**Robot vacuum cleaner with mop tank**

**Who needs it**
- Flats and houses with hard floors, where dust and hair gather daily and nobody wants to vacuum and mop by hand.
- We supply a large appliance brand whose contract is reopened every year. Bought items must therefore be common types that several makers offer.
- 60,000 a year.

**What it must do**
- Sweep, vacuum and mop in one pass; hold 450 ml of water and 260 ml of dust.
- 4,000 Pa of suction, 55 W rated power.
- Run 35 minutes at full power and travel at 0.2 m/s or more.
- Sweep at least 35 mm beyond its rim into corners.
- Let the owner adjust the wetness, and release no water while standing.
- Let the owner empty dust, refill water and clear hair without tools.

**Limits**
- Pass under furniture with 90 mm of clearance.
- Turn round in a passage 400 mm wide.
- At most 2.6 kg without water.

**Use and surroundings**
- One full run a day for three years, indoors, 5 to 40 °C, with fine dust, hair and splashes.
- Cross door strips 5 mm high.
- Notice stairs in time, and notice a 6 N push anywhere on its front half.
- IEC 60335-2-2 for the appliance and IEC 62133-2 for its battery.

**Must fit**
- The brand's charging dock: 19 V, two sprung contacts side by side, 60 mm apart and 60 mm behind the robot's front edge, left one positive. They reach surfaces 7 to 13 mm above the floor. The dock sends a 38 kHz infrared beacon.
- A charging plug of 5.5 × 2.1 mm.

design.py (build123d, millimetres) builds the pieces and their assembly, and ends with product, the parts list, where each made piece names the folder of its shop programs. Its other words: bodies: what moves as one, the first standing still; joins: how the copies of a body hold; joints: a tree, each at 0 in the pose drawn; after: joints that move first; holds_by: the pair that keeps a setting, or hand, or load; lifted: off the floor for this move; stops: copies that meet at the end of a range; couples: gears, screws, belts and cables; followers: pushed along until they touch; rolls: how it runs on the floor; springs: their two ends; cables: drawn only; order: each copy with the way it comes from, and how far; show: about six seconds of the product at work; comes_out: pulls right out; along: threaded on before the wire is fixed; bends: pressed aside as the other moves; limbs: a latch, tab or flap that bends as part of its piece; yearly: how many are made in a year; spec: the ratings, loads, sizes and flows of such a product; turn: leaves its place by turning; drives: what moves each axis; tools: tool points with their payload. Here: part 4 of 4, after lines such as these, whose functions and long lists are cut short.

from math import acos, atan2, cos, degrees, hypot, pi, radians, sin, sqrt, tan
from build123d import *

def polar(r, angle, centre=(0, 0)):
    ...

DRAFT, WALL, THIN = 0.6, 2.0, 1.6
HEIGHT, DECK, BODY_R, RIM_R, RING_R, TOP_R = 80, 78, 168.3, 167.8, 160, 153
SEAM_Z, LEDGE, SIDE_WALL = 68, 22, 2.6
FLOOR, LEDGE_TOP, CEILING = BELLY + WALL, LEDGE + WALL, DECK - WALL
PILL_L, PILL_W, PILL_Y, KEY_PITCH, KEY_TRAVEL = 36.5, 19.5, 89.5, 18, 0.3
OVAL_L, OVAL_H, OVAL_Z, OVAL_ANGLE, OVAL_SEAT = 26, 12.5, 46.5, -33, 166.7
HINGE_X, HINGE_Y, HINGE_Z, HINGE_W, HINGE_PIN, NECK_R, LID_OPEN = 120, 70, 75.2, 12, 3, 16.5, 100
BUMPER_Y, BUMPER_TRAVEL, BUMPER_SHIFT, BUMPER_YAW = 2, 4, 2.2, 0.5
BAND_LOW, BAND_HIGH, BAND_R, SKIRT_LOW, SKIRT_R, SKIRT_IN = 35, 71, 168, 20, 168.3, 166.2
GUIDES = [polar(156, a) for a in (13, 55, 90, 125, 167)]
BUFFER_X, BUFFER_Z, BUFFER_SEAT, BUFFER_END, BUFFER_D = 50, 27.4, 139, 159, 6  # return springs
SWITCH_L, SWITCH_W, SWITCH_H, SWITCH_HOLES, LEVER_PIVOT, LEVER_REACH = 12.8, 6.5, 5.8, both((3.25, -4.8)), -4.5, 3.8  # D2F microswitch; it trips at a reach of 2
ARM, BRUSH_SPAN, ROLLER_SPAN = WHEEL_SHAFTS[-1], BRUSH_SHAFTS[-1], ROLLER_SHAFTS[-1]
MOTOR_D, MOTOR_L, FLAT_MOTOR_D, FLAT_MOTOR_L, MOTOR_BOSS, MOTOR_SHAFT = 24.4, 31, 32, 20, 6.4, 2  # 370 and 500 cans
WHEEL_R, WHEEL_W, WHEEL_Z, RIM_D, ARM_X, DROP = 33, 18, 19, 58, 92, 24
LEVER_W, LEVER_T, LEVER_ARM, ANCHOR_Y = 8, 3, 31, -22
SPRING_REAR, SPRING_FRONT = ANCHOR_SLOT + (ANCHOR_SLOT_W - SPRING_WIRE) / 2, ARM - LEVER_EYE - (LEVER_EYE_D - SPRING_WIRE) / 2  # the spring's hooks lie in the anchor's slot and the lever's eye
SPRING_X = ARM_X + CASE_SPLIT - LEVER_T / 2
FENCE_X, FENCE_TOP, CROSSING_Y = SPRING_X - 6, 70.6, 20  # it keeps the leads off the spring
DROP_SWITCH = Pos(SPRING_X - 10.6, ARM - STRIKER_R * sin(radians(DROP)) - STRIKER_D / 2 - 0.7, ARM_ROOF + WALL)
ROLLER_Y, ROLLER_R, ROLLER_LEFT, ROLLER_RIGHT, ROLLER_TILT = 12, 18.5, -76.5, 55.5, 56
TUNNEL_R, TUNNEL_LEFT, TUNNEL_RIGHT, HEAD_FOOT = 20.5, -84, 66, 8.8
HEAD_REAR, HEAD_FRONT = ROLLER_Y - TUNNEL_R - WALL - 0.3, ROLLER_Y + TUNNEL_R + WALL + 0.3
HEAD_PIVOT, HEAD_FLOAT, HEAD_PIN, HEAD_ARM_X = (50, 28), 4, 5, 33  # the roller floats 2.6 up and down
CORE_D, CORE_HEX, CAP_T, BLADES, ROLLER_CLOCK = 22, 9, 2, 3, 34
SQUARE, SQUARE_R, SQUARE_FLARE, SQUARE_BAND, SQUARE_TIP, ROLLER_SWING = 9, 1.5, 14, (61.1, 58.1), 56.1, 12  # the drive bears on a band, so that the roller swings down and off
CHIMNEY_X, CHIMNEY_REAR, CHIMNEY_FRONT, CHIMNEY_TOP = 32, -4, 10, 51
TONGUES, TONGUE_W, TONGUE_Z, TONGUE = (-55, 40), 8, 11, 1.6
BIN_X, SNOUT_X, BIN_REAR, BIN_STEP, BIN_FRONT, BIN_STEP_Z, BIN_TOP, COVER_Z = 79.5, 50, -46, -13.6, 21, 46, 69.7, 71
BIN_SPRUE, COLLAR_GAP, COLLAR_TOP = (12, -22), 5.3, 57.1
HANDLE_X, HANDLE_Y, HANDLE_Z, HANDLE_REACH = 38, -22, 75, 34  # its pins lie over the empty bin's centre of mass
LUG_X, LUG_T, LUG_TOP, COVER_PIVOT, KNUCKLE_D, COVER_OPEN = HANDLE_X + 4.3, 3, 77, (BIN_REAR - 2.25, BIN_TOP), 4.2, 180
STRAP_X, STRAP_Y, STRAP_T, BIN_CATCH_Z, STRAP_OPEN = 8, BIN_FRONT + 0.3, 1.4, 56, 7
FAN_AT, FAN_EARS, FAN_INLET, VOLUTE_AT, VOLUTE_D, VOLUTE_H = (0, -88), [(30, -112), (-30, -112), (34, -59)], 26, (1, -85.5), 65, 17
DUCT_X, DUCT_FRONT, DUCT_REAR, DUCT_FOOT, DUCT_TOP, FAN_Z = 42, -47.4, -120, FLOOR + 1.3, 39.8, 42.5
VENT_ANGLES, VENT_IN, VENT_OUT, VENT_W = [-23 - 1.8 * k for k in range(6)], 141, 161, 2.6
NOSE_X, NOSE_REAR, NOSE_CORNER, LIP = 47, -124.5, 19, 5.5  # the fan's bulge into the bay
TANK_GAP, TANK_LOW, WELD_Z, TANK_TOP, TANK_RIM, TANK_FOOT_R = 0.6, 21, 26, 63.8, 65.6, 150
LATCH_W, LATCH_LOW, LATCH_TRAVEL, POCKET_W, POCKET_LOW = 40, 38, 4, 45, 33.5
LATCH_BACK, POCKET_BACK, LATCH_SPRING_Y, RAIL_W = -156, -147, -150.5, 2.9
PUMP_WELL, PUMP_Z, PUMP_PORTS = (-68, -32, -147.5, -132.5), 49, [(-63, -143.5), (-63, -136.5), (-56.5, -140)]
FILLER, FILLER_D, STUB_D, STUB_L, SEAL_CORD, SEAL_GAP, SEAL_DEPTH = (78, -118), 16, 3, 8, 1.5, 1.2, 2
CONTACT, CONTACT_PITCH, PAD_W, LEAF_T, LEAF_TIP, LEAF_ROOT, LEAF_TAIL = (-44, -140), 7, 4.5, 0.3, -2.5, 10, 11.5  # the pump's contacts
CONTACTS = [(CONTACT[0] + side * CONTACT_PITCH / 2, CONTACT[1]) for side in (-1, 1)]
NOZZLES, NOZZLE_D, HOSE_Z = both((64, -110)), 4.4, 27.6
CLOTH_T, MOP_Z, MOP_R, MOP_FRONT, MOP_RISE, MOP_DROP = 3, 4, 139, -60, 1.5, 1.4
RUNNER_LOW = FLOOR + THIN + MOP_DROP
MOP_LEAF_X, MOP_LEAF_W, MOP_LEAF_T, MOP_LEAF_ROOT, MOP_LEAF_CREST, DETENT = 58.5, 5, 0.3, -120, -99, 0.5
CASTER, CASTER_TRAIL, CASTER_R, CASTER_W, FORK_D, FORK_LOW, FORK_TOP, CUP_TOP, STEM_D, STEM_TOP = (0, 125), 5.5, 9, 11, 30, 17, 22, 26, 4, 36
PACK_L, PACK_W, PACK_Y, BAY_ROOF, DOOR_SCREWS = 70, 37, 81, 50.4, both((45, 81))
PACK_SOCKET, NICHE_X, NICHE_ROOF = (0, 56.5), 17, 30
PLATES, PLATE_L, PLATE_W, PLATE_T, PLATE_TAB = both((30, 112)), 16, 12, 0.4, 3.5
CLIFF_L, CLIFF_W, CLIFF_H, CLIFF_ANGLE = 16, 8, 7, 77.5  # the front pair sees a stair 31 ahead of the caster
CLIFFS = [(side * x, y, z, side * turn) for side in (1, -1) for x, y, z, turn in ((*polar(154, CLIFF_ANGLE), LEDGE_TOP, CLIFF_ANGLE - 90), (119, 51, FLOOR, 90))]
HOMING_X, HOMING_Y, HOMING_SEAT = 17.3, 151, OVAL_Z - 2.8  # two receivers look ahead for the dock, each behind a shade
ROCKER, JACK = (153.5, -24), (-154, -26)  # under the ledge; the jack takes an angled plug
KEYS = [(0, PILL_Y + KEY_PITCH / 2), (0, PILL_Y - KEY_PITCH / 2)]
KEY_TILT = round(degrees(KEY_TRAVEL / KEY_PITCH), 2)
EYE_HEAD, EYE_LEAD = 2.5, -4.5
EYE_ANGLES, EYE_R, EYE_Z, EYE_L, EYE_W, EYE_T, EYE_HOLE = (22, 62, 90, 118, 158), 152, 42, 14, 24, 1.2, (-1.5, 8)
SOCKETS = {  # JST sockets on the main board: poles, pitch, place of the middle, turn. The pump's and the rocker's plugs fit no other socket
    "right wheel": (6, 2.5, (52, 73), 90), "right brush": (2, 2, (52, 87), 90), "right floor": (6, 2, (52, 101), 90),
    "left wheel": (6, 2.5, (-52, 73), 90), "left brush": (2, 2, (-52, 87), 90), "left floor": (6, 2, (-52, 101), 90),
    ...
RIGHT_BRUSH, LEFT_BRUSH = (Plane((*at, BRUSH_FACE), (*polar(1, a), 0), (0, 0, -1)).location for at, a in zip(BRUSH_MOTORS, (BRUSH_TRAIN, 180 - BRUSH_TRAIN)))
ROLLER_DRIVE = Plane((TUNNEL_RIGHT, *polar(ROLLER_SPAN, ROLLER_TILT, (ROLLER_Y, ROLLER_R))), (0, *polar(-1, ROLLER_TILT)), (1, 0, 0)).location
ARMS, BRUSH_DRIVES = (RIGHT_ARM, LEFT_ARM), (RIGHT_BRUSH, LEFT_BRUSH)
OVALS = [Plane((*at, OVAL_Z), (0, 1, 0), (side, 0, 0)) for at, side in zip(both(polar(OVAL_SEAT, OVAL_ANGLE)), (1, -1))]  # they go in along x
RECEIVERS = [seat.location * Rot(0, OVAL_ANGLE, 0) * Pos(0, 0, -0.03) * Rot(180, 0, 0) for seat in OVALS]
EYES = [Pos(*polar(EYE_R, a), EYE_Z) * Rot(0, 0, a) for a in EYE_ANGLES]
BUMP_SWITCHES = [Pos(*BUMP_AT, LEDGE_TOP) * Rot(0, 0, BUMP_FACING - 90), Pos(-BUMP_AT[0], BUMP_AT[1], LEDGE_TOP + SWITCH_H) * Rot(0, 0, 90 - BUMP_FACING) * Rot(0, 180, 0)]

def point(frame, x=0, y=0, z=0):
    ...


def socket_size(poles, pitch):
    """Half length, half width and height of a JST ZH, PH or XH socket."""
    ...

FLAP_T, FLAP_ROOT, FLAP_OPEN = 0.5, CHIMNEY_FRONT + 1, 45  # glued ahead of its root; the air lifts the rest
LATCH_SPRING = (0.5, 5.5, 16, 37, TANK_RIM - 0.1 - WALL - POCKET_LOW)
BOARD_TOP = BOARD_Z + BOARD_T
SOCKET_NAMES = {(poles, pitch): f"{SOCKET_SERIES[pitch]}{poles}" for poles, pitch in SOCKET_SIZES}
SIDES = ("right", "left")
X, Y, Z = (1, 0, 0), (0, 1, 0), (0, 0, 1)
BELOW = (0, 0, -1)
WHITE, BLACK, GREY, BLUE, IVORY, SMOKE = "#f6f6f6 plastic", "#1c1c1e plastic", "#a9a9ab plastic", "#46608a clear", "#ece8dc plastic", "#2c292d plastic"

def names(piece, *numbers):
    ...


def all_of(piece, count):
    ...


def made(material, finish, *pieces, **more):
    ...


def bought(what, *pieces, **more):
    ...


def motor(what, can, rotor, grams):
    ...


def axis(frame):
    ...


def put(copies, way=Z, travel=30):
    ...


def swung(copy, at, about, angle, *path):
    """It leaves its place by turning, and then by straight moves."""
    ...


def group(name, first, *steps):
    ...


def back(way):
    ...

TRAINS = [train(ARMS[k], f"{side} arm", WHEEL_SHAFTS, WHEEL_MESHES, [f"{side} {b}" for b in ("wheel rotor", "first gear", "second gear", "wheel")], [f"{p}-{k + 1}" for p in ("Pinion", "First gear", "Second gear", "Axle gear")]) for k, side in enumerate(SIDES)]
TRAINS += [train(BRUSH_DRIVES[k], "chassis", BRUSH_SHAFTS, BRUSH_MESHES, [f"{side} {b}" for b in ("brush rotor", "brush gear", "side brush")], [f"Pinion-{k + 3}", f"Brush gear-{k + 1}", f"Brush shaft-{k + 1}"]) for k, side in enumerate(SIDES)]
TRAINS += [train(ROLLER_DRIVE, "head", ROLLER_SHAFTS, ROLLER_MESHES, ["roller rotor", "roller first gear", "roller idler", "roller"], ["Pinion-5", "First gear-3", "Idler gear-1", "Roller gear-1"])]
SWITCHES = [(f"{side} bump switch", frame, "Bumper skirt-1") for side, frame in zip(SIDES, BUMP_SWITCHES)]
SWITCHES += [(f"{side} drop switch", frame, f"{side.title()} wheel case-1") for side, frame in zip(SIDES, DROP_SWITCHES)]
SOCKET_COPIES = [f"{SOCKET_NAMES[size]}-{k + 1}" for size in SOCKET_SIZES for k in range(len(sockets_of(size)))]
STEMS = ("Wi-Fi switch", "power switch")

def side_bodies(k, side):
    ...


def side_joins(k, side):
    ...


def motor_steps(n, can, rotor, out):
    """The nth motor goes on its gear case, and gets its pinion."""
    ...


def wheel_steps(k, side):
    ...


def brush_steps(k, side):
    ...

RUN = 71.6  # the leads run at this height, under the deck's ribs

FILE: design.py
def cable(d, finish, *corners, bodies=("chassis", "chassis")):
    """A lead along straight runs, with bends of more than three diameters' radius."""
    corners = [Vector(*c) for c in corners]
    ways = [(b - a).normalized() for a, b in zip(corners, corners[1:])]
    through = [(corners[0], ways[0])]
    for corner, before, after in zip(corners[1:], ways, ways[1:]):
        cut = 3.3 * d * tan(radians(before.get_angle(after)) / 2)
        through += [(corner - before * cut, before), (corner + after * cut, after)]
    through = [(at, way) for k, (at, way) in enumerate(through) if not k or (at - through[k - 1][0]).length > 1.5]
    through = [(at, way) for at, way in through if (at - corners[-1]).length > 1.5] + [(corners[-1], ways[-1])]
    return {"d": d, "finish": finish, "through": [[bodies[k == len(through) - 1], [round(v, 2) for v in at], [round(v, 3) for v in way]] for k, (at, way) in enumerate(through)]}


def lead(socket, d, colour, *corners, pole=0, side=1, to="chassis"):
    """From a plug of the main board up to the run, and on through the corners. Those without a height lie in the run."""
    poles, pitch, at, turn = SOCKETS[socket]
    start = polar(pole * pitch, turn, at)
    rest = [(side * c[0], c[1], c[2] if len(c) > 2 else RUN) for c in corners]
    return cable(d, f"{colour} plastic", (*start, BOARD_TOP + socket_size(poles, pitch)[2] + 1), (*start, RUN), *rest, bodies=("chassis", to))


def twin(socket, colour, *corners, pole=0, side=1):
    return [lead(socket, 0.8, shade, *((x + u, y + u, *z) for x, y, *z in corners), pole=pole + u, side=side) for shade, u in ((colour, 0.3), ("black", -0.3))]


def drop(x, y, z):
    return [(x, y), (x, y, z)]


def side_leads(k, side):
    s = 1 - 2 * k
    terminals = [point(RIGHT_BRUSH, u, 0, -FLAT_MOTOR_L - 2) for u in (2.5 - FLAT_MOTOR_D / 2, FLAT_MOTOR_D / 2 - 2.5)][::s]  # the left motor is wired in reverse, so that both brushes sweep inward
    eyes = [point(place, EYE_LEAD, 0, EYE_T) for place in EYES[:2]]
    wheel_cores = ((-1.5, 1, "blue"), (-0.5, 1.2, "red"), (0.5, 1.2, "black"), (1.5, 1, "blue"), (2.5, 1, "blue"))  # the motor's pair lies between the encoder's three
    return [
        *(lead(f"{side} wheel", d, colour, *drop(ARM_X - MOTOR_L - 2.1, *polar(MOTOR_D / 2 - 0.2, 90 - 10 * pole, (ARM, WHEEL_R))), pole=pole, side=s, to=f"{side} arm") for pole, d, colour in wheel_cores),
        *(lead(f"{side} wheel", 1.2, "green", (point(DROP_SWITCH, u)[0], 60 + pole), *drop(*point(DROP_SWITCH, u, -SWITCH_W - 1.2, 3.1)), pole=pole, side=s) for pole, u in ((-2.5, -5), (1.5, 0))),
        lead(f"{side} brush", 1.2, "red", *drop(*terminals[0]), pole=0.5, side=s),
        lead(f"{side} brush", 1.2, "black", *drop(*terminals[1]), pole=-0.5, side=s),
        *twin(f"{side} floor", "yellow", *drop(*CLIFFS[0][:2], LEDGE_TOP + CLIFF_H), pole=-2, side=s),
        *twin(f"{side} floor", "yellow", *drop(126, 79, 38), (*CLIFFS[1][:2], 38), (*CLIFFS[1][:2], FLOOR + CLIFF_H), side=s),
        *(lead(f"{side} floor", 1.2, "green", *drop(*point(BUMP_SWITCHES[0], u, -SWITCH_W - 1.2, 3.1)), pole=pole, side=s) for pole, u in ((2.5, -5), (1.5, 0))),
        *twin(f"{side} eyes", "white", (50, 118), *drop(*eyes[1]), pole=2, side=s),
        *twin(f"{side} eyes", "white", (118, 96), (141, 69), *drop(*eyes[0]), side=s),
        *twin(f"{side} eyes", "grey", (116, 93), (143, 70), (143, 20), (135, -60, 62), (*point(RECEIVERS[0], 0, 0, 4)[:2], 62), point(RECEIVERS[0], 0, -2.8, 4), pole=-2, side=s),
        *twin("front eye", "grey", *drop(HOMING_X, HOMING_Y - 3.5, OVAL_Z + 2.8), pole=2 * s, side=s),
        lead("charge", 1.2, ("black", "red")[k], *drop(s * (19 - 2 * k), 51, 40), (50, 51, 40), (50, 104, 40), *((PLATES[0][0], PLATES[0][1] - 5.7, z) for z in (40, FLOOR + PLATE_T)), pole=0.5 - k, side=s),
    ]


def pack_leads(pole, d, colour):
    """One core from the board to the socket in the battery's bay, and on from the plug to the pack."""
    x, y = PACK_SOCKET[0] + pole * SOCKETS["battery"][1], PACK_SOCKET[1]
    return [
        lead("battery", d, colour, *drop(x, y, NICHE_ROOF), pole=pole),
        cable(d, f"{colour} plastic", (x, y, NICHE_ROOF - 8), (x, y, FLOOR + 3), (x, PACK_Y - PACK_W / 4 - 6.7, FLOOR + 3)),
    ]


def fan_lead(pole, d, colour, way, below=0):
    """The fan's two signal cores run below its supply pair."""
    run, end = RUN - below, 66 - below
    return lead("fan", d, colour, (-84.6 + way, 40, run), (-84.6 + way, -56 + way, run), (-40, -64 + way, run), (-28, -74 + way, end), (*polar(15, 146 - 5 * way, FAN_AT), end), pole=pole)


def supply_leads(way, colour):
    """One lead each of the pairs to the rocker, the jack, the fan and the pump's contacts."""
    x, y = CONTACTS[way > 0]
    return [
        lead("switch", 1, colour, (20, 54 + way), (66, 57 + way), (92 + way, 58 + way), (92 + way, CROSSING_Y + way), (112 + way, CROSSING_Y + way), (140 + way, -10, 72), *drop(ROCKER[0], ROCKER[1] + 3.5 * way, LEDGE + 17.1), pole=way / 2),
        lead("charge", 1.2, colour, (10, 49 + way), (-92 - way, 52 + way), (-92 - way, CROSSING_Y + way), (-112 - way, CROSSING_Y + way), (-140 - way, -10, 72), *drop(JACK[0], JACK[1] + 1.8 * way, LEDGE + 13), pole=way / 2),
        fan_lead(way / 2 - 1, 1.9, colour, way),
        lead("pump", 1.4, colour, (-88.6 + way, 46), (-88.6 + way, -100), (x, -116, 70), (x, y + LEAF_TAIL + LEAF_T, 70), pole=(way - 1) / 2),
    ]


def hose(port, *corners):
    return cable(4, "clear", (*port, PUMP_Z - STUB_L), *corners, bodies=("tank", "tank"))


ROLLER_TERMINALS = [point(ROLLER_DRIVE, u, 0, -MOTOR_L - 2) for u in (2.5 - MOTOR_D / 2, MOTOR_D / 2 - 2.5)]

product = {
    "name": "Robot vacuum cleaner with mop tank",
    "yearly": 60000,
    "pieces": {
        **made("ABS", WHITE, "Chassis", "Top cover", "Front panel", "Control disc", "Lid", "Lid hinge", "Bumper cap", "Tank bay roof", "Battery door", "Bumper retainer"),
        **made("ABS", BLACK, "Bumper skirt", "Right wheel housing", "Left wheel housing", "Wheel hub", "Roller housing", "Head clamp", "Roller core", "Fan duct", "Exhaust hood"),
        **made("ABS", GREY, "Tank latch", "Roller guard", "Bin handle", "Mesh frame"),
        **made("ABS", GREY, "Mop plate", set=True),
        # tank and bin are of the clear grade, MABS
        **made("ABS", BLUE, "Tank body", "Tank cover"),
        **made("ABS", BLUE, "Tank base", set=True),
        **made("ABS", "clear", "Dust bin", "Bin cover"),
        **made("PC", SMOKE, "Bumper window", "Oval window"),
        **made("PC", "#f1f1f7 plastic", "Pill key"),
        **made("PC", "clear", "Board shield"),
        **made("acetal (POM)", IVORY, "Second gear", "Brush gear", "Idler gear", "Roller drive cap", "Roller idle cap", "Roller bearing block"),
        **made("PA6", IVORY, "First gear", "Axle gear", "Brush shaft", "Roller gear"),
        **made("acetal (POM)", BLACK, "Right wheel case", "Left wheel case", "Wheel gear cover", "Brush gear case", "Brush gear cover", "Roller gear case", "Roller gear cover", "Caster fork"),
        **made("PA6", BLACK, "Caster roller", "Side brush hub"),
        **made("TPE", "black rubber", "Tyre", "Bumper strip"),
        **made("TPE", "#d9622b rubber", "Roller blade"),
        **made("silicone", "#3f8fd6 rubber", "Fill plug"),
        **made("rubber EPDM", "grey rubber", "Scraper", "Inlet flap", "Inlet gasket"),
        **made("foam", "black foam", "Outlet gasket", "Filter gasket", "Cover gasket", "Duct gasket", "Fan mat", "Battery pad"),
        **made("fabric", "#8fb8d8 fabric", "Mop cloth"),
        **made("brass C360", "brass", "Pinion"),
        **made("cold-heading steel C10C", "zinc steel", "Caster stem"),
        **made("phosphor bronze", "nickel", "Charge plate", set=True),
        **made("stainless steel 304", "stainless steel", "Wheel spring", "Bumper spring", "Latch spring"),
        **made("stainless spring steel 301", "stainless steel", "Mop spring", flexible=True),
        **made("FR4", "green", "Main board", "Sensor board"),
        **bought("TAPPING 2.9x9.5", "Cover screw", "Retainer screw", "Housing screw", "Wheel screw", "Brush drive screw", "Module screw", "Fan screw", "Roof screw", "Door screw", "Board screw"),
        **bought("TAPPING 2.2x6.5", "Panel screw", "Case screw", "Roller drive screw", "Sensor screw"),
        **bought("ISO7045 M3x5", "Motor screw"),  # set with thread lock
        **bought("knurled pin 2 x 16", "Gear pin", "Caster axle", finish="stainless steel", material="stainless steel 420", grams=0.4),
        **bought("knurled pin 2 x 8", "Handle pin", "Cover pin", finish="stainless steel", material="stainless steel 420", grams=0.2),
        **bought("ISO2338 3x12", "Roller pin"),
        **bought("BEARING 688", "Bearing inner ring", "Bearing outer ring"),
        **bought("sealed ball bearing 6701-2RS, 12 x 18 x 4", "Roller bearing inner ring", "Roller bearing outer ring", finish="steel", material="bearing steel 100Cr6", grams=1.5),
        **bought("DIN6799 3.2", "Caster clip"),
        **bought("MAGNET 6x2", "Catch magnet"),
        **bought("ORING 3x1.5", "Pump seal"),
        **bought("SWITCH rocker", "Power switch"),
        **bought("JACK 5.5x2.1", "Charge jack"),
        **bought("ISO4035 M8x1", "Jack nut"),
        **motor("brushed DC motor 370, 14.4 V 5 W, 5700 rpm, with knurled shaft, magnetic encoder and suppression capacitor", "Wheel motor", "Wheel rotor", 62),
        **motor("brushed DC motor 500, 14.4 V 2 W, 5100 rpm, with knurled shaft and suppression capacitor", "Brush motor", "Brush rotor", 45),
        **motor("brushed DC motor 370, 14.4 V 8 W, 9800 rpm, with knurled shaft and suppression capacitor", "Roller motor", "Roller rotor", 58),
        **bought("brushless blower motor 14.4 V 30 W, 27500 rpm, 4000 Pa, with driver and Hall encoder", "Fan", finish=BLACK, material="PBT-GF30", grams=95),
        **bought("brushless blower motor 14.4 V 30 W, 27500 rpm, 4000 Pa, with driver and Hall encoder", "Fan impeller", finish=GREY, material="PBT-GF30", grams=25),
        **bought("lithium-ion battery pack 4S1P 18650, 14.4 V 3.5 Ah, with protection board and thermistor", "Battery", finish="#58b368 plastic", material="PVC", grams=210),
        **bought("micro diaphragm water pump 3.3 V 0.5 W, twin outlet", "Water pump", finish=BLACK, material="PA6", grams=14),
        **bought("hose elbow for 2 x 4 hose", "Hose elbow", finish=IVORY, material="ABS", grams=0.2),
        **bought("leaf spring contact in a holder, 1 A", "Contact holder", finish=BLACK, material="PA6", grams=0.2),
        **bought("leaf spring contact in a holder, 1 A", "Contact leaf", finish="gold", material="phosphor bronze", grams=0.18, flexible=True),
        **bought("gold-plated contact pad, 1 A", "Contact pad", finish="gold", material="brass", grams=0.9),
        **bought("pleated HEPA filter 80 x 42 x 9 in an ABS frame", "HEPA filter", finish="#f0efe8 plastic", material="ABS", grams=8),
        **bought("nylon gauze, 0.3 mesh, die-cut", "Gauze", finish=IVORY, material="PA6", grams=0.2),
        **bought("nylon bristle tuft 3 x 64", "Bristle tuft", finish="#27272b plastic", material="PA6", grams=0.5),
        **bought("nylon strip brush 128 long", "Bristle strip", finish=BLACK, material="PA6", grams=2.5),
        **bought("hook tape, self-adhesive, die-cut", "Hook tape", finish="grey fabric", material="fabric", grams=5),
        **bought("microswitch D2F-L with hinged lever", "Microswitch", finish=BLACK, material="PBT-GF30", grams=0.5),
        **bought("microswitch D2F-L with hinged lever", "Switch lever", finish="stainless steel", material="stainless spring steel 301", grams=0.1),
        **bought("tactile key switch 6 x 6 x 7", "Key switch", "Key stem", finish=BLACK, material="PA6", grams=0.15),
        **bought("infrared reflex cliff sensor 3.3 V", "Cliff sensor", finish=SMOKE, material="PC", grams=1.5),
        **bought("infrared emitter and phototransistor in a holder", "Infrared head", finish=SMOKE, material="PC", grams=0.5),
        **bought("infrared receiver 38 kHz 3.3 V", "Dock receiver", finish=SMOKE, material="PC", grams=0.4),
        **bought("JST XH socket on a lead, 5 poles", "Pack socket", finish=IVORY, material="PA6", grams=0.3),
        **bought("JST XH plug, 5 poles", "Pack plug", finish=IVORY, material="PA6", grams=0.3),
        **{f"{kind} {name}": {"bought": f"JST {name[:2]} {kind.lower()}, {name[2]} poles", "finish": IVORY, "material": "PA6", "grams": 0.3} for name in SOCKET_NAMES.values() for kind in ("Socket", "Plug")},
    },
    "bodies": {
        "chassis": ["Chassis-1"],
        **side_bodies(0, "right"), **side_bodies(1, "left"),
        "head": ["Roller housing-1", "Roller gear case-1", "Roller gear cover-1", "Roller motor-1", "Roller bearing block-1", "Roller guard-1", "Scraper-1", *all_of("Roller bearing outer ring", 2), *all_of("Roller drive screw", 2), *names("Motor screw", 9, 10), *names("Gear pin", 7, 8), *names("Case screw", 7, 8)],
        "roller": ["Roller gear-1", "Roller core-1", "Roller drive cap-1", "Roller idle cap-1", "Roller pin-1", *all_of("Roller bearing inner ring", 2), *all_of("Roller blade", BLADES), *all_of("Bristle strip", BLADES)],
        "roller idler": ["Idler gear-1"], "roller first gear": ["First gear-3"], "roller rotor": ["Roller rotor-1", "Pinion-5"],
        "fan": ["Fan impeller-1"],
        "caster": ["Caster fork-1", "Caster stem-1", "Caster clip-1", "Caster axle-1"], "caster wheel": ["Caster roller-1"],
        "bumper": ["Bumper cap-1", "Bumper window-1", "Bumper skirt-1", "Bumper strip-1"],
        "lid": ["Lid-1", "Lid hinge-1", "Lid hinge-2", "Catch magnet-2"],
        "key": ["Pill key-1"], **{name: [f"Key stem-{k + 1}"] for k, name in enumerate(STEMS)},
        "bin": ["Dust bin-1", "Inlet flap-1", "Inlet gasket-1", "HEPA filter-1", "Filter gasket-1", "Mesh frame-1", "Gauze-1"],
        "bin cover": ["Bin cover-1", "Cover gasket-1", *all_of("Handle pin", 2), *all_of("Cover pin", 2)], "bin handle": ["Bin handle-1"],
        "tank": ["Tank body-1", "Tank base-1", "Tank cover-1", "Latch spring-1", "Fill plug-1", "Water pump-1", *all_of("Contact pad", 2), *all_of("Pump seal", 3), *all_of("Hose elbow", 2)],
        "mop": ["Mop plate-1", "Hook tape-1", "Mop cloth-1", *all_of("Mop spring", 2)],
        "latch": ["Tank latch-1"],
        **{name: [f"Switch lever-{k + 1}"] for k, (name, _, _) in enumerate(SWITCHES)},
    },
    "joins": [
        *side_joins(0, "right"), *side_joins(1, "left"),
        ["Bumper window-1", "Bumper skirt-1", "glue"], ["Bumper cap-1", "Bumper window-1", "glue"], ["Bumper strip-1", "Bumper skirt-1", "glue"],
        ["Catch magnet-1", "Top cover-1", "glue"], ["Catch magnet-2", "Lid-1", "glue"],
        ["Pinion-5", "Roller rotor-1", "press"], ["Gear pin-7", "Roller gear case-1", "press"], ["Gear pin-8", "Roller gear case-1", "press"],
        ["Roller drive cap-1", "Roller core-1", "press"], ["Roller idle cap-1", "Roller core-1", "press"], ["Roller pin-1", "Roller idle cap-1", "press"],
        ["Roller guard-1", "Roller housing-1", "snap"], ["Scraper-1", "Roller guard-1", "glue"],
        ["Cover gasket-1", "Bin cover-1", "glue"], ["Inlet flap-1", "Dust bin-1", "glue"], ["Inlet gasket-1", "Dust bin-1", "glue"], ["Gauze-1", "Mesh frame-1", "glue"], ["Outlet gasket-1", "Fan duct-1", "glue"], ["Duct gasket-1", "Chassis-1", "glue"],
        ["Filter gasket-1", "HEPA filter-1", "glue"], ["Fan mat-1", "Fan duct-1", "glue"], ["Battery pad-1", "Battery-1", "glue"], ["Pack socket-1", "Chassis-1", "glue"],
        # all welds are ultrasonic
        ["Tank base-1", "Tank body-1", "weld"], ["Tank cover-1", "Tank body-1", "glue"], ["Fill plug-1", "Tank body-1", "press"],
        ["Hook tape-1", "Mop plate-1", "glue"],
        ["Mop cloth-1", "Hook tape-1", "sew"],
        ["Caster stem-1", "Caster fork-1", "press"], ["Caster axle-1", "Caster fork-1", "press"], ["Caster clip-1", "Caster stem-1", "snap"], ["Power switch-1", "Chassis-1", "snap"],
        *([sensor, "Chassis-1", "glue"] for sensor in all_of("Cliff sensor", len(CLIFFS))),
        *([f"Infrared head-{k + 1}", f"Sensor board-{k + 1}", "solder"] for k in range(len(EYES))),
        *([f"Socket {name}", "Main board-1", "solder"] for name in SOCKET_COPIES),
        # the plugs hold by their sockets' friction locks
        ["Pack plug-1", "Pack socket-1", "press"], *([f"Plug {name}", f"Socket {name}", "press"] for name in SOCKET_COPIES),
    ],
    "joints": [
        *({"name": f"{side} suspension", "type": "hinge", "on": "chassis", "moves": f"{side} arm", "at": point(arm, 0, 0, 8), "axis": X, "range": [0, DROP], "lifted": True} for side, arm in zip(SIDES, ARMS)),
        *(joint for joints, _ in TRAINS for joint in joints),
        *({"name": name, "type": "hinge", "on": "chassis", "moves": name, "at": point(frame, LEVER_PIVOT, 0, SWITCH_H / 2), "axis": back(axis(frame)), "range": [0, 17]} for name, frame, _ in SWITCHES),
        {"name": "fan", "type": "hinge", "on": "chassis", "moves": "fan", "at": (*FAN_AT, FAN_Z + VOLUTE_H), "axis": Z},
        {"name": "caster swivel", "type": "hinge", "on": "chassis", "moves": "caster", "at": (*CASTER, CUP_TOP + 5), "axis": Z},
        {"name": "caster wheel", "type": "hinge", "on": "caster", "moves": "caster wheel", "at": (0, CASTER[1] - CASTER_TRAIL, CASTER_R), "axis": X},
        {"name": "head", "type": "hinge", "on": "chassis", "moves": "head", "at": (0, *HEAD_PIVOT), "axis": back(X), "range": [-HEAD_FLOAT, HEAD_FLOAT], "holds_by": "load", "lifted": True},
        {"name": "bumper", "type": "turn-slide", "on": "chassis", "moves": "bumper", "at": (*GUIDES[2], SKIRT_LOW + 1), "axis": back(Y), "about": Z, "range": {"slide": [0, BUMPER_TRAVEL], "turn": [-BUMPER_YAW, BUMPER_YAW]}, "after": {"bumper.slide": BUMPER_TRAVEL / 2}},
        # two magnets keep the lid shut, and open it leans on its stop
        {"name": "lid", "type": "hinge", "on": "chassis", "moves": "lid", "at": (0, HINGE_Y, HINGE_Z), "axis": back(X), "range": [0, LID_OPEN], "holds_by": "hand"},
        {"name": "key", "type": "turn-slide", "on": "chassis", "moves": "key", "at": (0, PILL_Y, DECK), "axis": BELOW, "about": X, "range": {"slide": [0, KEY_TRAVEL], "turn": [-KEY_TILT, KEY_TILT]}, "after": {"key.slide": KEY_TRAVEL / 2}, "holds_by": ["Key stem-1", "Key switch-1"]},
        *({"name": name, "type": "slide", "on": "chassis", "moves": name, "at": (*at, BOARD_TOP + 3), "axis": BELOW, "range": [0, KEY_TRAVEL]} for name, at in zip(STEMS, KEYS)),
        # the bin stays down by its weight and the outlet gasket's grip, with the lid 0.5 above it
        {"name": "bin", "type": "slide", "on": "chassis", "moves": "bin", "at": (0, BIN_STEP, BIN_TOP), "axis": Z, "range": [0, 70], "comes_out": True, "after": {"lid": LID_OPEN}, "holds_by": "hand"},
        {"name": "bin handle", "type": "hinge", "on": "bin cover", "moves": "bin handle", "at": (0, HANDLE_Y, HANDLE_Z), "axis": X, "range": [0, 169], "after": {"lid": LID_OPEN}, "holds_by": "hand"},
        {"name": "bin cover", "type": "hinge", "on": "bin", "moves": "bin cover", "at": (0, *COVER_PIVOT), "axis": X, "range": [0, COVER_OPEN], "after": {"lid": LID_OPEN, "bin": 70, "strap": STRAP_OPEN}, "holds_by": ["Bin cover-1", "Dust bin-1"]},
        {"name": "tank", "type": "slide", "on": "chassis", "moves": "tank", "at": (0, NOSE_REAR, WELD_Z), "axis": back(Y), "range": [0, 85], "comes_out": True, "after": {"latch": LATCH_TRAVEL}},
        {"name": "latch", "type": "slide", "on": "tank", "moves": "latch", "at": (0, LATCH_BACK, 50), "axis": BELOW, "range": [0, LATCH_TRAVEL + 0.5]},

        {"name": "mop", "type": "slide", "on": "tank", "moves": "mop", "at": (0, MOP_LEAF_CREST, RUNNER_LOW), "axis": Z, "range": [-MOP_DROP, MOP_RISE], "holds_by": "load", "lifted": True},
    ],
    "stops": [
        *({"joint": f"{side} suspension", "at": at, "between": [f"{side.title()} wheel case-1", f"{side.title()} wheel housing-1"]} for side in SIDES for at in (0, DROP)),
        *({"joint": "bumper.slide", "at": at, "between": ["Bumper skirt-1", "Bumper retainer-1"]} for at in (0, BUMPER_TRAVEL)),
        {"joint": "head", "at": -HEAD_FLOAT, "between": ["Roller housing-1", "Chassis-1"]}, {"joint": "head", "at": HEAD_FLOAT, "between": ["Roller housing-1", "Top cover-1"]},
        *({"joint": "mop", "at": at, "between": ["Mop plate-1", "Tank base-1"]} for at in (-MOP_DROP, MOP_RISE)),
        {"joint": "lid", "at": 0, "between": ["Lid-1", "Top cover-1"]}, {"joint": "lid", "at": LID_OPEN, "between": ["Lid hinge-1", "Front panel-1"]},
        *({"joint": name, "at": at, "between": [f"Key stem-{k + 1}", f"Key switch-{k + 1}"]} for k, name in enumerate(STEMS) for at in (0, KEY_TRAVEL)),
        {"joint": "latch", "at": 0, "between": ["Tank latch-1", "Tank cover-1"]}, {"joint": "latch", "at": LATCH_TRAVEL + 0.5, "between": ["Tank latch-1", "Tank body-1"]},
        {"joint": "bin", "at": 0, "between": ["Dust bin-1", "Chassis-1"]}, {"joint": "bin cover", "at": COVER_OPEN, "between": ["Bin cover-1", "Dust bin-1"]},
    ],
    "couples": [couple for _, couples in TRAINS for couple in couples],
    "drives": [
        *({"joint": f"{side} wheel", "by": [f"Wheel motor-{k + 1}", f"Wheel rotor-{k + 1}"], "rated": 0.2, "peak": 0.6, "speed": 520} for k, side in enumerate(SIDES)),
        *({"joint": f"{side} side brush", "by": [f"Brush motor-{k + 1}", f"Brush rotor-{k + 1}"], "rated": 0.04, "peak": 0.12, "speed": 1020} for k, side in enumerate(SIDES)),
        {"joint": "roller", "by": ["Roller motor-1", "Roller rotor-1"], "rated": 0.04, "peak": 0.12, "speed": 6300},
        {"joint": "fan", "by": ["Fan-1", "Fan impeller-1"], "rated": 0.007, "peak": 0.015, "speed": 165000},
    ],
    "rolls": {"along": Y, "wheels": [["right wheel", "Tyre-1"], ["left wheel", "Tyre-2"], ["caster wheel", "Caster roller-1"]]},
    "tools": [{"on": "Tank base-1", "at": (0, -135, FLOOR + WALL), "payload_kg": 0.45}],
    "limbs": [
        {"name": "flap", "of": "Inlet flap-1", "box": [[-40, -10, -1], [40, FLAP_ROOT, 1]], "at": (0, FLAP_ROOT, COLLAR_TOP + FLAP_T / 2), "axis": back(X), "range": [0, FLAP_OPEN]},
        {"name": "strap", "of": "Bin cover-1", "box": [[-STRAP_X - 1, BIN_FRONT, BIN_STEP_Z], [STRAP_X + 1, BIN_FRONT + 6, COVER_Z - 0.5]], "at": (0, STRAP_Y + STRAP_T / 2, COVER_Z - 0.5), "axis": X, "range": [0, STRAP_OPEN], "after": {"lid": LID_OPEN, "bin": 70}},
    ],
    "springs": [
        *({"copy": f"Wheel spring-{k + 1}", "from": ["chassis", (x, SPRING_REAR, WHEEL_R + LEVER_ARM)], "to": [f"{SIDES[k]} arm", (x, SPRING_FRONT, WHEEL_R + LEVER_ARM)]} for k, x in enumerate((SPRING_X, -SPRING_X))),
        *({"copy": f"Bumper spring-{k + 1}", "from": ["chassis", (x, BUFFER_SEAT, BUFFER_Z)], "to": ["bumper", (x, BUFFER_END, BUFFER_Z)]} for k, x in enumerate((BUFFER_X, -BUFFER_X))),
        {"copy": "Latch spring-1", "from": ["tank", (0, LATCH_SPRING_Y, POCKET_LOW)], "to": ["latch", (0, LATCH_SPRING_Y, POCKET_LOW + LATCH_SPRING[4])]},
    ],
    "followers": [
        *({"joint": name, "between": [f"Switch lever-{k + 1}", striker], "toward": -1} for k, (name, _, striker) in enumerate(SWITCHES)),
        *({"joint": name, "between": [f"Key stem-{k + 1}", "Pill key-1"], "toward": -1} for k, name in enumerate(STEMS)),
    ],
    "bends": [
        *([f"Contact leaf-{n}", other] for n in (1, 2) for other in (f"Contact pad-{n}", "Tank cover-1")),
        *([leaf, "Tank base-1"] for leaf in all_of("Mop spring", 2)), ["Inlet gasket-1", "Roller housing-1"],
    ],
    # Supply rails
    #   VBAT  14.4 V, 3.8 A running and 5.4 A for a moment with both wheels stalled: pack, plug in its bay, "battery" socket, 5 A fuse, main transistor Q1. The rocker on the "switch" socket opens Q1 and so cuts every drive.
    #   +3V3  3.3 V, 1 A: step-down converter U1, for the controller, Wi-Fi, gyroscope, encoders, sensors and pump.
    #   VCHG  19 V: floor plates or jack, "charge" socket, to a charger chip that needs no controller. It gives 0.6 A by its shunt, up to 16.8 V, watches the pack's thermistor, and wakes a flat pack with the rocker on or off.
    # Loads and inputs, each by the socket that its lead starts from
    #   wheel (2)   motor 0.35 A, 1.1 A stalled, on a DRV8871 bridge; Hall encoder and wheel-drop switch to the controller
    #   brush (2)   side brush motor 0.15 A, low-side switch with a freewheel diode, a shunt by which the controller sees a jam, and a PTC fuse;  roller: the same, 0.6 A
    #   fan         2.1 A, speed set by PWM to its own driver, speed signal back;  pump: 0.15 A, low-side switch, over the bay's contacts
    #   floor (2)   two cliff sensors and a bumper switch;  eyes (2): two sensor boards and a dock receiver;  front eye: the middle sensor board and the two homing receivers
    # Poles, from pin 1. Each microswitch is wired at its common and its normally open terminal
    #   battery  plus, plus, thermistor, ground, ground;  fan: VBAT, ground, PWM, speed;  charge: VCHG, ground
    #   wheel    drop switch, Hall signal, motor, motor, ground, +3V3;  floor: front cliff, +3V3, side cliff, emitters, bumper switch, ground
    #   eyes     dock receiver, +3V3, outer board, emitters, inner board, ground
    "cables": [
        *side_leads(0, "right"), *side_leads(1, "left"),
        *twin("front eye", "white", *drop(*point(EYES[2], EYE_LEAD, 0, EYE_T))),
        *supply_leads(-1, "red"), *supply_leads(1, "black"), fan_lead(0.5, 1, "blue", -1, 1.6), fan_lead(1.5, 1, "yellow", 1, 1.6),
        *pack_leads(-2, 1.8, "red"), *pack_leads(-1, 1.8, "red"), *pack_leads(0, 1, "white"), *pack_leads(1, 1.8, "black"), *pack_leads(2, 1.8, "black"),
        lead("roller", 1.2, "red", (28, 50), (28, ROLLER_TERMINALS[0][1], ROLLER_TERMINALS[0][2]), ROLLER_TERMINALS[0], pole=0.5, to="head"),
        lead("roller", 1.2, "black", *drop(26, ROLLER_TERMINALS[1][1], ROLLER_TERMINALS[1][2]), ROLLER_TERMINALS[1], pole=-0.5, to="head"),
        *(cable(0.8, colour, (*at, TANK_TOP), (*at, PUMP_Z + 13), bodies=("tank", "tank")) for at, colour in zip(CONTACTS, ("red plastic", "black plastic"))),
        hose(PUMP_PORTS[0], (*PUMP_PORTS[0], WELD_Z), (PUMP_PORTS[0][0] - 1, -124, FLOOR + 4.3)),
        # the two feed hoses are long enough to be pushed on with body and base 50 apart
        hose(PUMP_PORTS[1], (*PUMP_PORTS[1], HOSE_Z), (-86, PUMP_PORTS[1][1], HOSE_Z), (-113, NOZZLES[1][1], HOSE_Z), (NOZZLES[1][0] - 7, NOZZLES[1][1], HOSE_Z)),
        hose(PUMP_PORTS[2], (*PUMP_PORTS[2], HOSE_Z), (NOZZLES[0][0], PUMP_PORTS[2][1], HOSE_Z), (NOZZLES[0][0], NOZZLES[0][1] - 7, HOSE_Z)),
    ],
    "order": [
        {"put": ["Chassis-1"]},
        put(all_of("Charge plate", 2), BELOW, 15), put("Pack socket-1", BELOW, 45), put(all_of("Cliff sensor", len(CLIFFS)), Z, 60), put(["Power switch-1", "Charge jack-1"], BELOW, 25), put("Jack nut-1", Z, 50),
        *(step for k, seat in enumerate(OVALS) for step in (group(f"{SIDES[k]} oval", f"Oval window-{k + 1}", put(f"Dock receiver-{k + 1}", axis(RECEIVERS[k]), 12)), put(f"@{SIDES[k]} oval", tuple(seat.z_dir), 22))),
        *(put([f"Microswitch-{n}", f"Switch lever-{n}"], Z, 20) for n in (1, 2)), put(names("Dock receiver", 3, 4), Z, 20),
        group("caster", "Caster fork-1", put("Caster stem-1", BELOW, 35), put("Caster roller-1", BELOW, 20), put("Caster axle-1", back(X), 25)),
        put("@caster", BELOW, 40), put("Caster clip-1", back(X), 8),
        *wheel_steps(0, "right"), *wheel_steps(1, "left"),
        group("roller", "Roller core-1", put("Roller drive cap-1", X, 15), put(all_of("Roller blade", BLADES) + all_of("Bristle strip", BLADES), back(X), 140), put("Roller idle cap-1", back(X), 15), put("Roller pin-1", back(X), 12), put("Roller bearing block-1", back(X), 10)),
        group("roller drive", "Roller gear case-1", *(put([f"Roller bearing outer ring-{n}", f"Roller bearing inner ring-{n}"], X, 20) for n in (1, 2)), put(names("Gear pin", 7, 8), X, 20), *motor_steps(5, "Roller motor-1", "Roller rotor-1", X), put("First gear-3", X, 20), put("Idler gear-1", X, 20), put("Roller gear-1", X, 30), put("Roller gear cover-1", X, 15), put(names("Case screw", 7, 8), X, 20)),
        group("cleaning head", "Roller housing-1", put("@roller drive", X, 45), put(all_of("Roller drive screw", 2), X, 25)),
        put("@cleaning head", Z, 80), put(all_of("Head clamp", 2), Z, 50), put(names("Module screw", 1, 2), Z, 50),
        *brush_steps(0, "right"), *brush_steps(1, "left"),
        group("fan unit", "Fan duct-1", put("Outlet gasket-1", Y, 10), put("Fan mat-1", Z, 10), put(["Fan-1", "Fan impeller-1"], Z, 15), put(all_of("Fan screw", 3), Z, 30), put("Exhaust hood-1", back(X), 15)),
        put("Duct gasket-1", Z, 60), put("@fan unit", Z, 70), put(names("Module screw", 3, 4, 5, 6), Z, 60),
        group("tank base", "Tank base-1", put(all_of("Hose elbow", 2), Z, 15)),
        group("mop", "Mop plate-1", put(all_of("Mop spring", 2), Z, 15), put("Hook tape-1", BELOW, 10), put("Mop cloth-1", BELOW, 10)),
        group("tank", "Tank body-1", put(all_of("Pump seal", 3), Z, 25), put("Water pump-1", Z, 30), put("Latch spring-1", Z, 40), put("Tank latch-1", Z, 40), put("Tank cover-1", Z, 10), put(all_of("Contact pad", 2), Z, 10),
              put("@tank base", BELOW, 20), put("Fill plug-1", Z, 12), put("@mop", Y, 70)),
        put("@tank", back(Y), 125),
        put("Tank bay roof-1", Z, 15), *(put([f"Contact holder-{n}", f"Contact leaf-{n}"], Z, 10) for n in (1, 2)), put(all_of("Roof screw", 4), Z, 15),
        *(step for k in range(len(EYES)) for step in (group(f"eye {k + 1}", f"Sensor board-{k + 1}", put(f"Infrared head-{k + 1}", Z, 10)), put(f"@eye {k + 1}", Z, 35))),
        put(all_of("Sensor screw", len(EYES)), Z, 35),
        group("board", "Main board-1", put([f"Socket {name}" for name in SOCKET_COPIES], Z, 10), *(put([f"Key switch-{n}", f"Key stem-{n}"], Z, 10) for n in (1, 2))),
        put("@board", Z, 25), put("Board shield-1", Z, 20), put(all_of("Board screw", 4), Z, 25), put([f"Plug {name}" for name in SOCKET_COPIES], Z, 15), put("Pill key-1", Z, 15),
        group("bin cover", "Bin cover-1", put("Cover gasket-1", BELOW, 25), put("Bin handle-1", Z, 10), put("Handle pin-1", X, 12), put("Handle pin-2", back(X), 12)),
        group("filter", "HEPA filter-1", put("Filter gasket-1", back(Y), 10)), group("mesh", "Mesh frame-1", put("Gauze-1", Y, 10)),
        group("bin", "Dust bin-1", put("Inlet flap-1", Z, 30), put("Inlet gasket-1", BELOW, 40), put("@filter", Z, 65), put("@mesh", Z, 65),
              swung("@bin cover", (0, *COVER_PIVOT), X, 90, (0, 0, 20)), put("Cover pin-1", X, 12), put("Cover pin-2", back(X), 12)),
        put("@bin", Z, 70),
        group("lid", "Lid-1", put(all_of("Lid hinge", 2), BELOW, 10), put("Catch magnet-2", BELOW, 10)),
        group("top", "Top cover-1", put("Catch magnet-1", Z, 10), put("Control disc-1", Z, 15), put("@lid", Z, 30), put("Front panel-1", Z, 15), put(all_of("Panel screw", 8), BELOW, 20)),
        put("@top", Z, 40), put(all_of("Cover screw", 6), BELOW, 65),
        group("bumper", "Bumper skirt-1", put("Bumper window-1", Z, 15), put("Bumper cap-1", Z, 15), put("Bumper strip-1", Y, 20)),
        put(all_of("Bumper spring", 2), Y, 30), put("@bumper", Y, 175), put("Bumper retainer-1", BELOW, 20), put(all_of("Retainer screw", len(GUIDES)), BELOW, 25),
        group("battery", "Battery-1", put("Battery pad-1", Z, 10)), put("Pack plug-1", BELOW, 45), put("@battery", BELOW, 45), put("Battery door-1", BELOW, 15), put(all_of("Door screw", 2), BELOW, 20),
        swung("@roller", (sum(SQUARE_BAND) / 2, ROLLER_Y, ROLLER_R), back(Y), ROLLER_SWING, (polar(-7.5, ROLLER_SWING)[0], 0, polar(-7.5, ROLLER_SWING)[1]), (0, 0, -40)),
        group("guard", "Roller guard-1", put("Scraper-1", Y, 10)), swung("@guard", (0, HEAD_REAR, HEAD_FOOT), back(X), 8, (0, TONGUE + 0.2, -0.2), (0, 0, -20)),
        put("@right side brush", BELOW, 15), put("@left side brush", BELOW, 15),
    ],
    "show": [
        {"move": {"key.slide": KEY_TRAVEL / 2, "key.turn": KEY_TILT}, "seconds": 0.2}, {"move": {"key.slide": 0, "key.turn": 0, "flap": FLAP_OPEN}, "light": True, "seconds": 0.2},
        {"move": {"roll": 400, "right side brush": -1440, "left side brush": 1440, "roller": -3600, "fan": 7200}, "seconds": 2.2, "steady": True},
        {"move": {"bumper.slide": BUMPER_TRAVEL, "head": HEAD_FLOAT, "mop": MOP_RISE}, "seconds": 0.2}, {"move": {"bumper.slide": 0, "head": 0, "mop": 0, "roll": 340, "caster swivel": 180, "flap": 0}, "seconds": 0.6},
        {"move": {"lid": LID_OPEN, "latch": LATCH_TRAVEL}, "seconds": 0.8}, {"move": {"bin handle": 90, "tank": 70}, "seconds": 0.7}, {"move": {"bin": 70}, "seconds": 0.7},
        {"move": {"strap": STRAP_OPEN, "bin handle": 0}, "seconds": 0.3}, {"move": {"bin cover": 90}, "seconds": 0.6},
    ],
    "spec": {"size": [None, None, HEIGHT], "grams": 2300, "volts": 14.4, "watts": 55,
             "flows": [{"of": "air", "bar": 0.04, "in": (0, 3, CHIMNEY_TOP - 9), "out": (*polar(VENT_OUT - 8, 180 - VENT_ANGLES[2]), LEDGE + 1), "open": {"flap": FLAP_OPEN}}]},
}
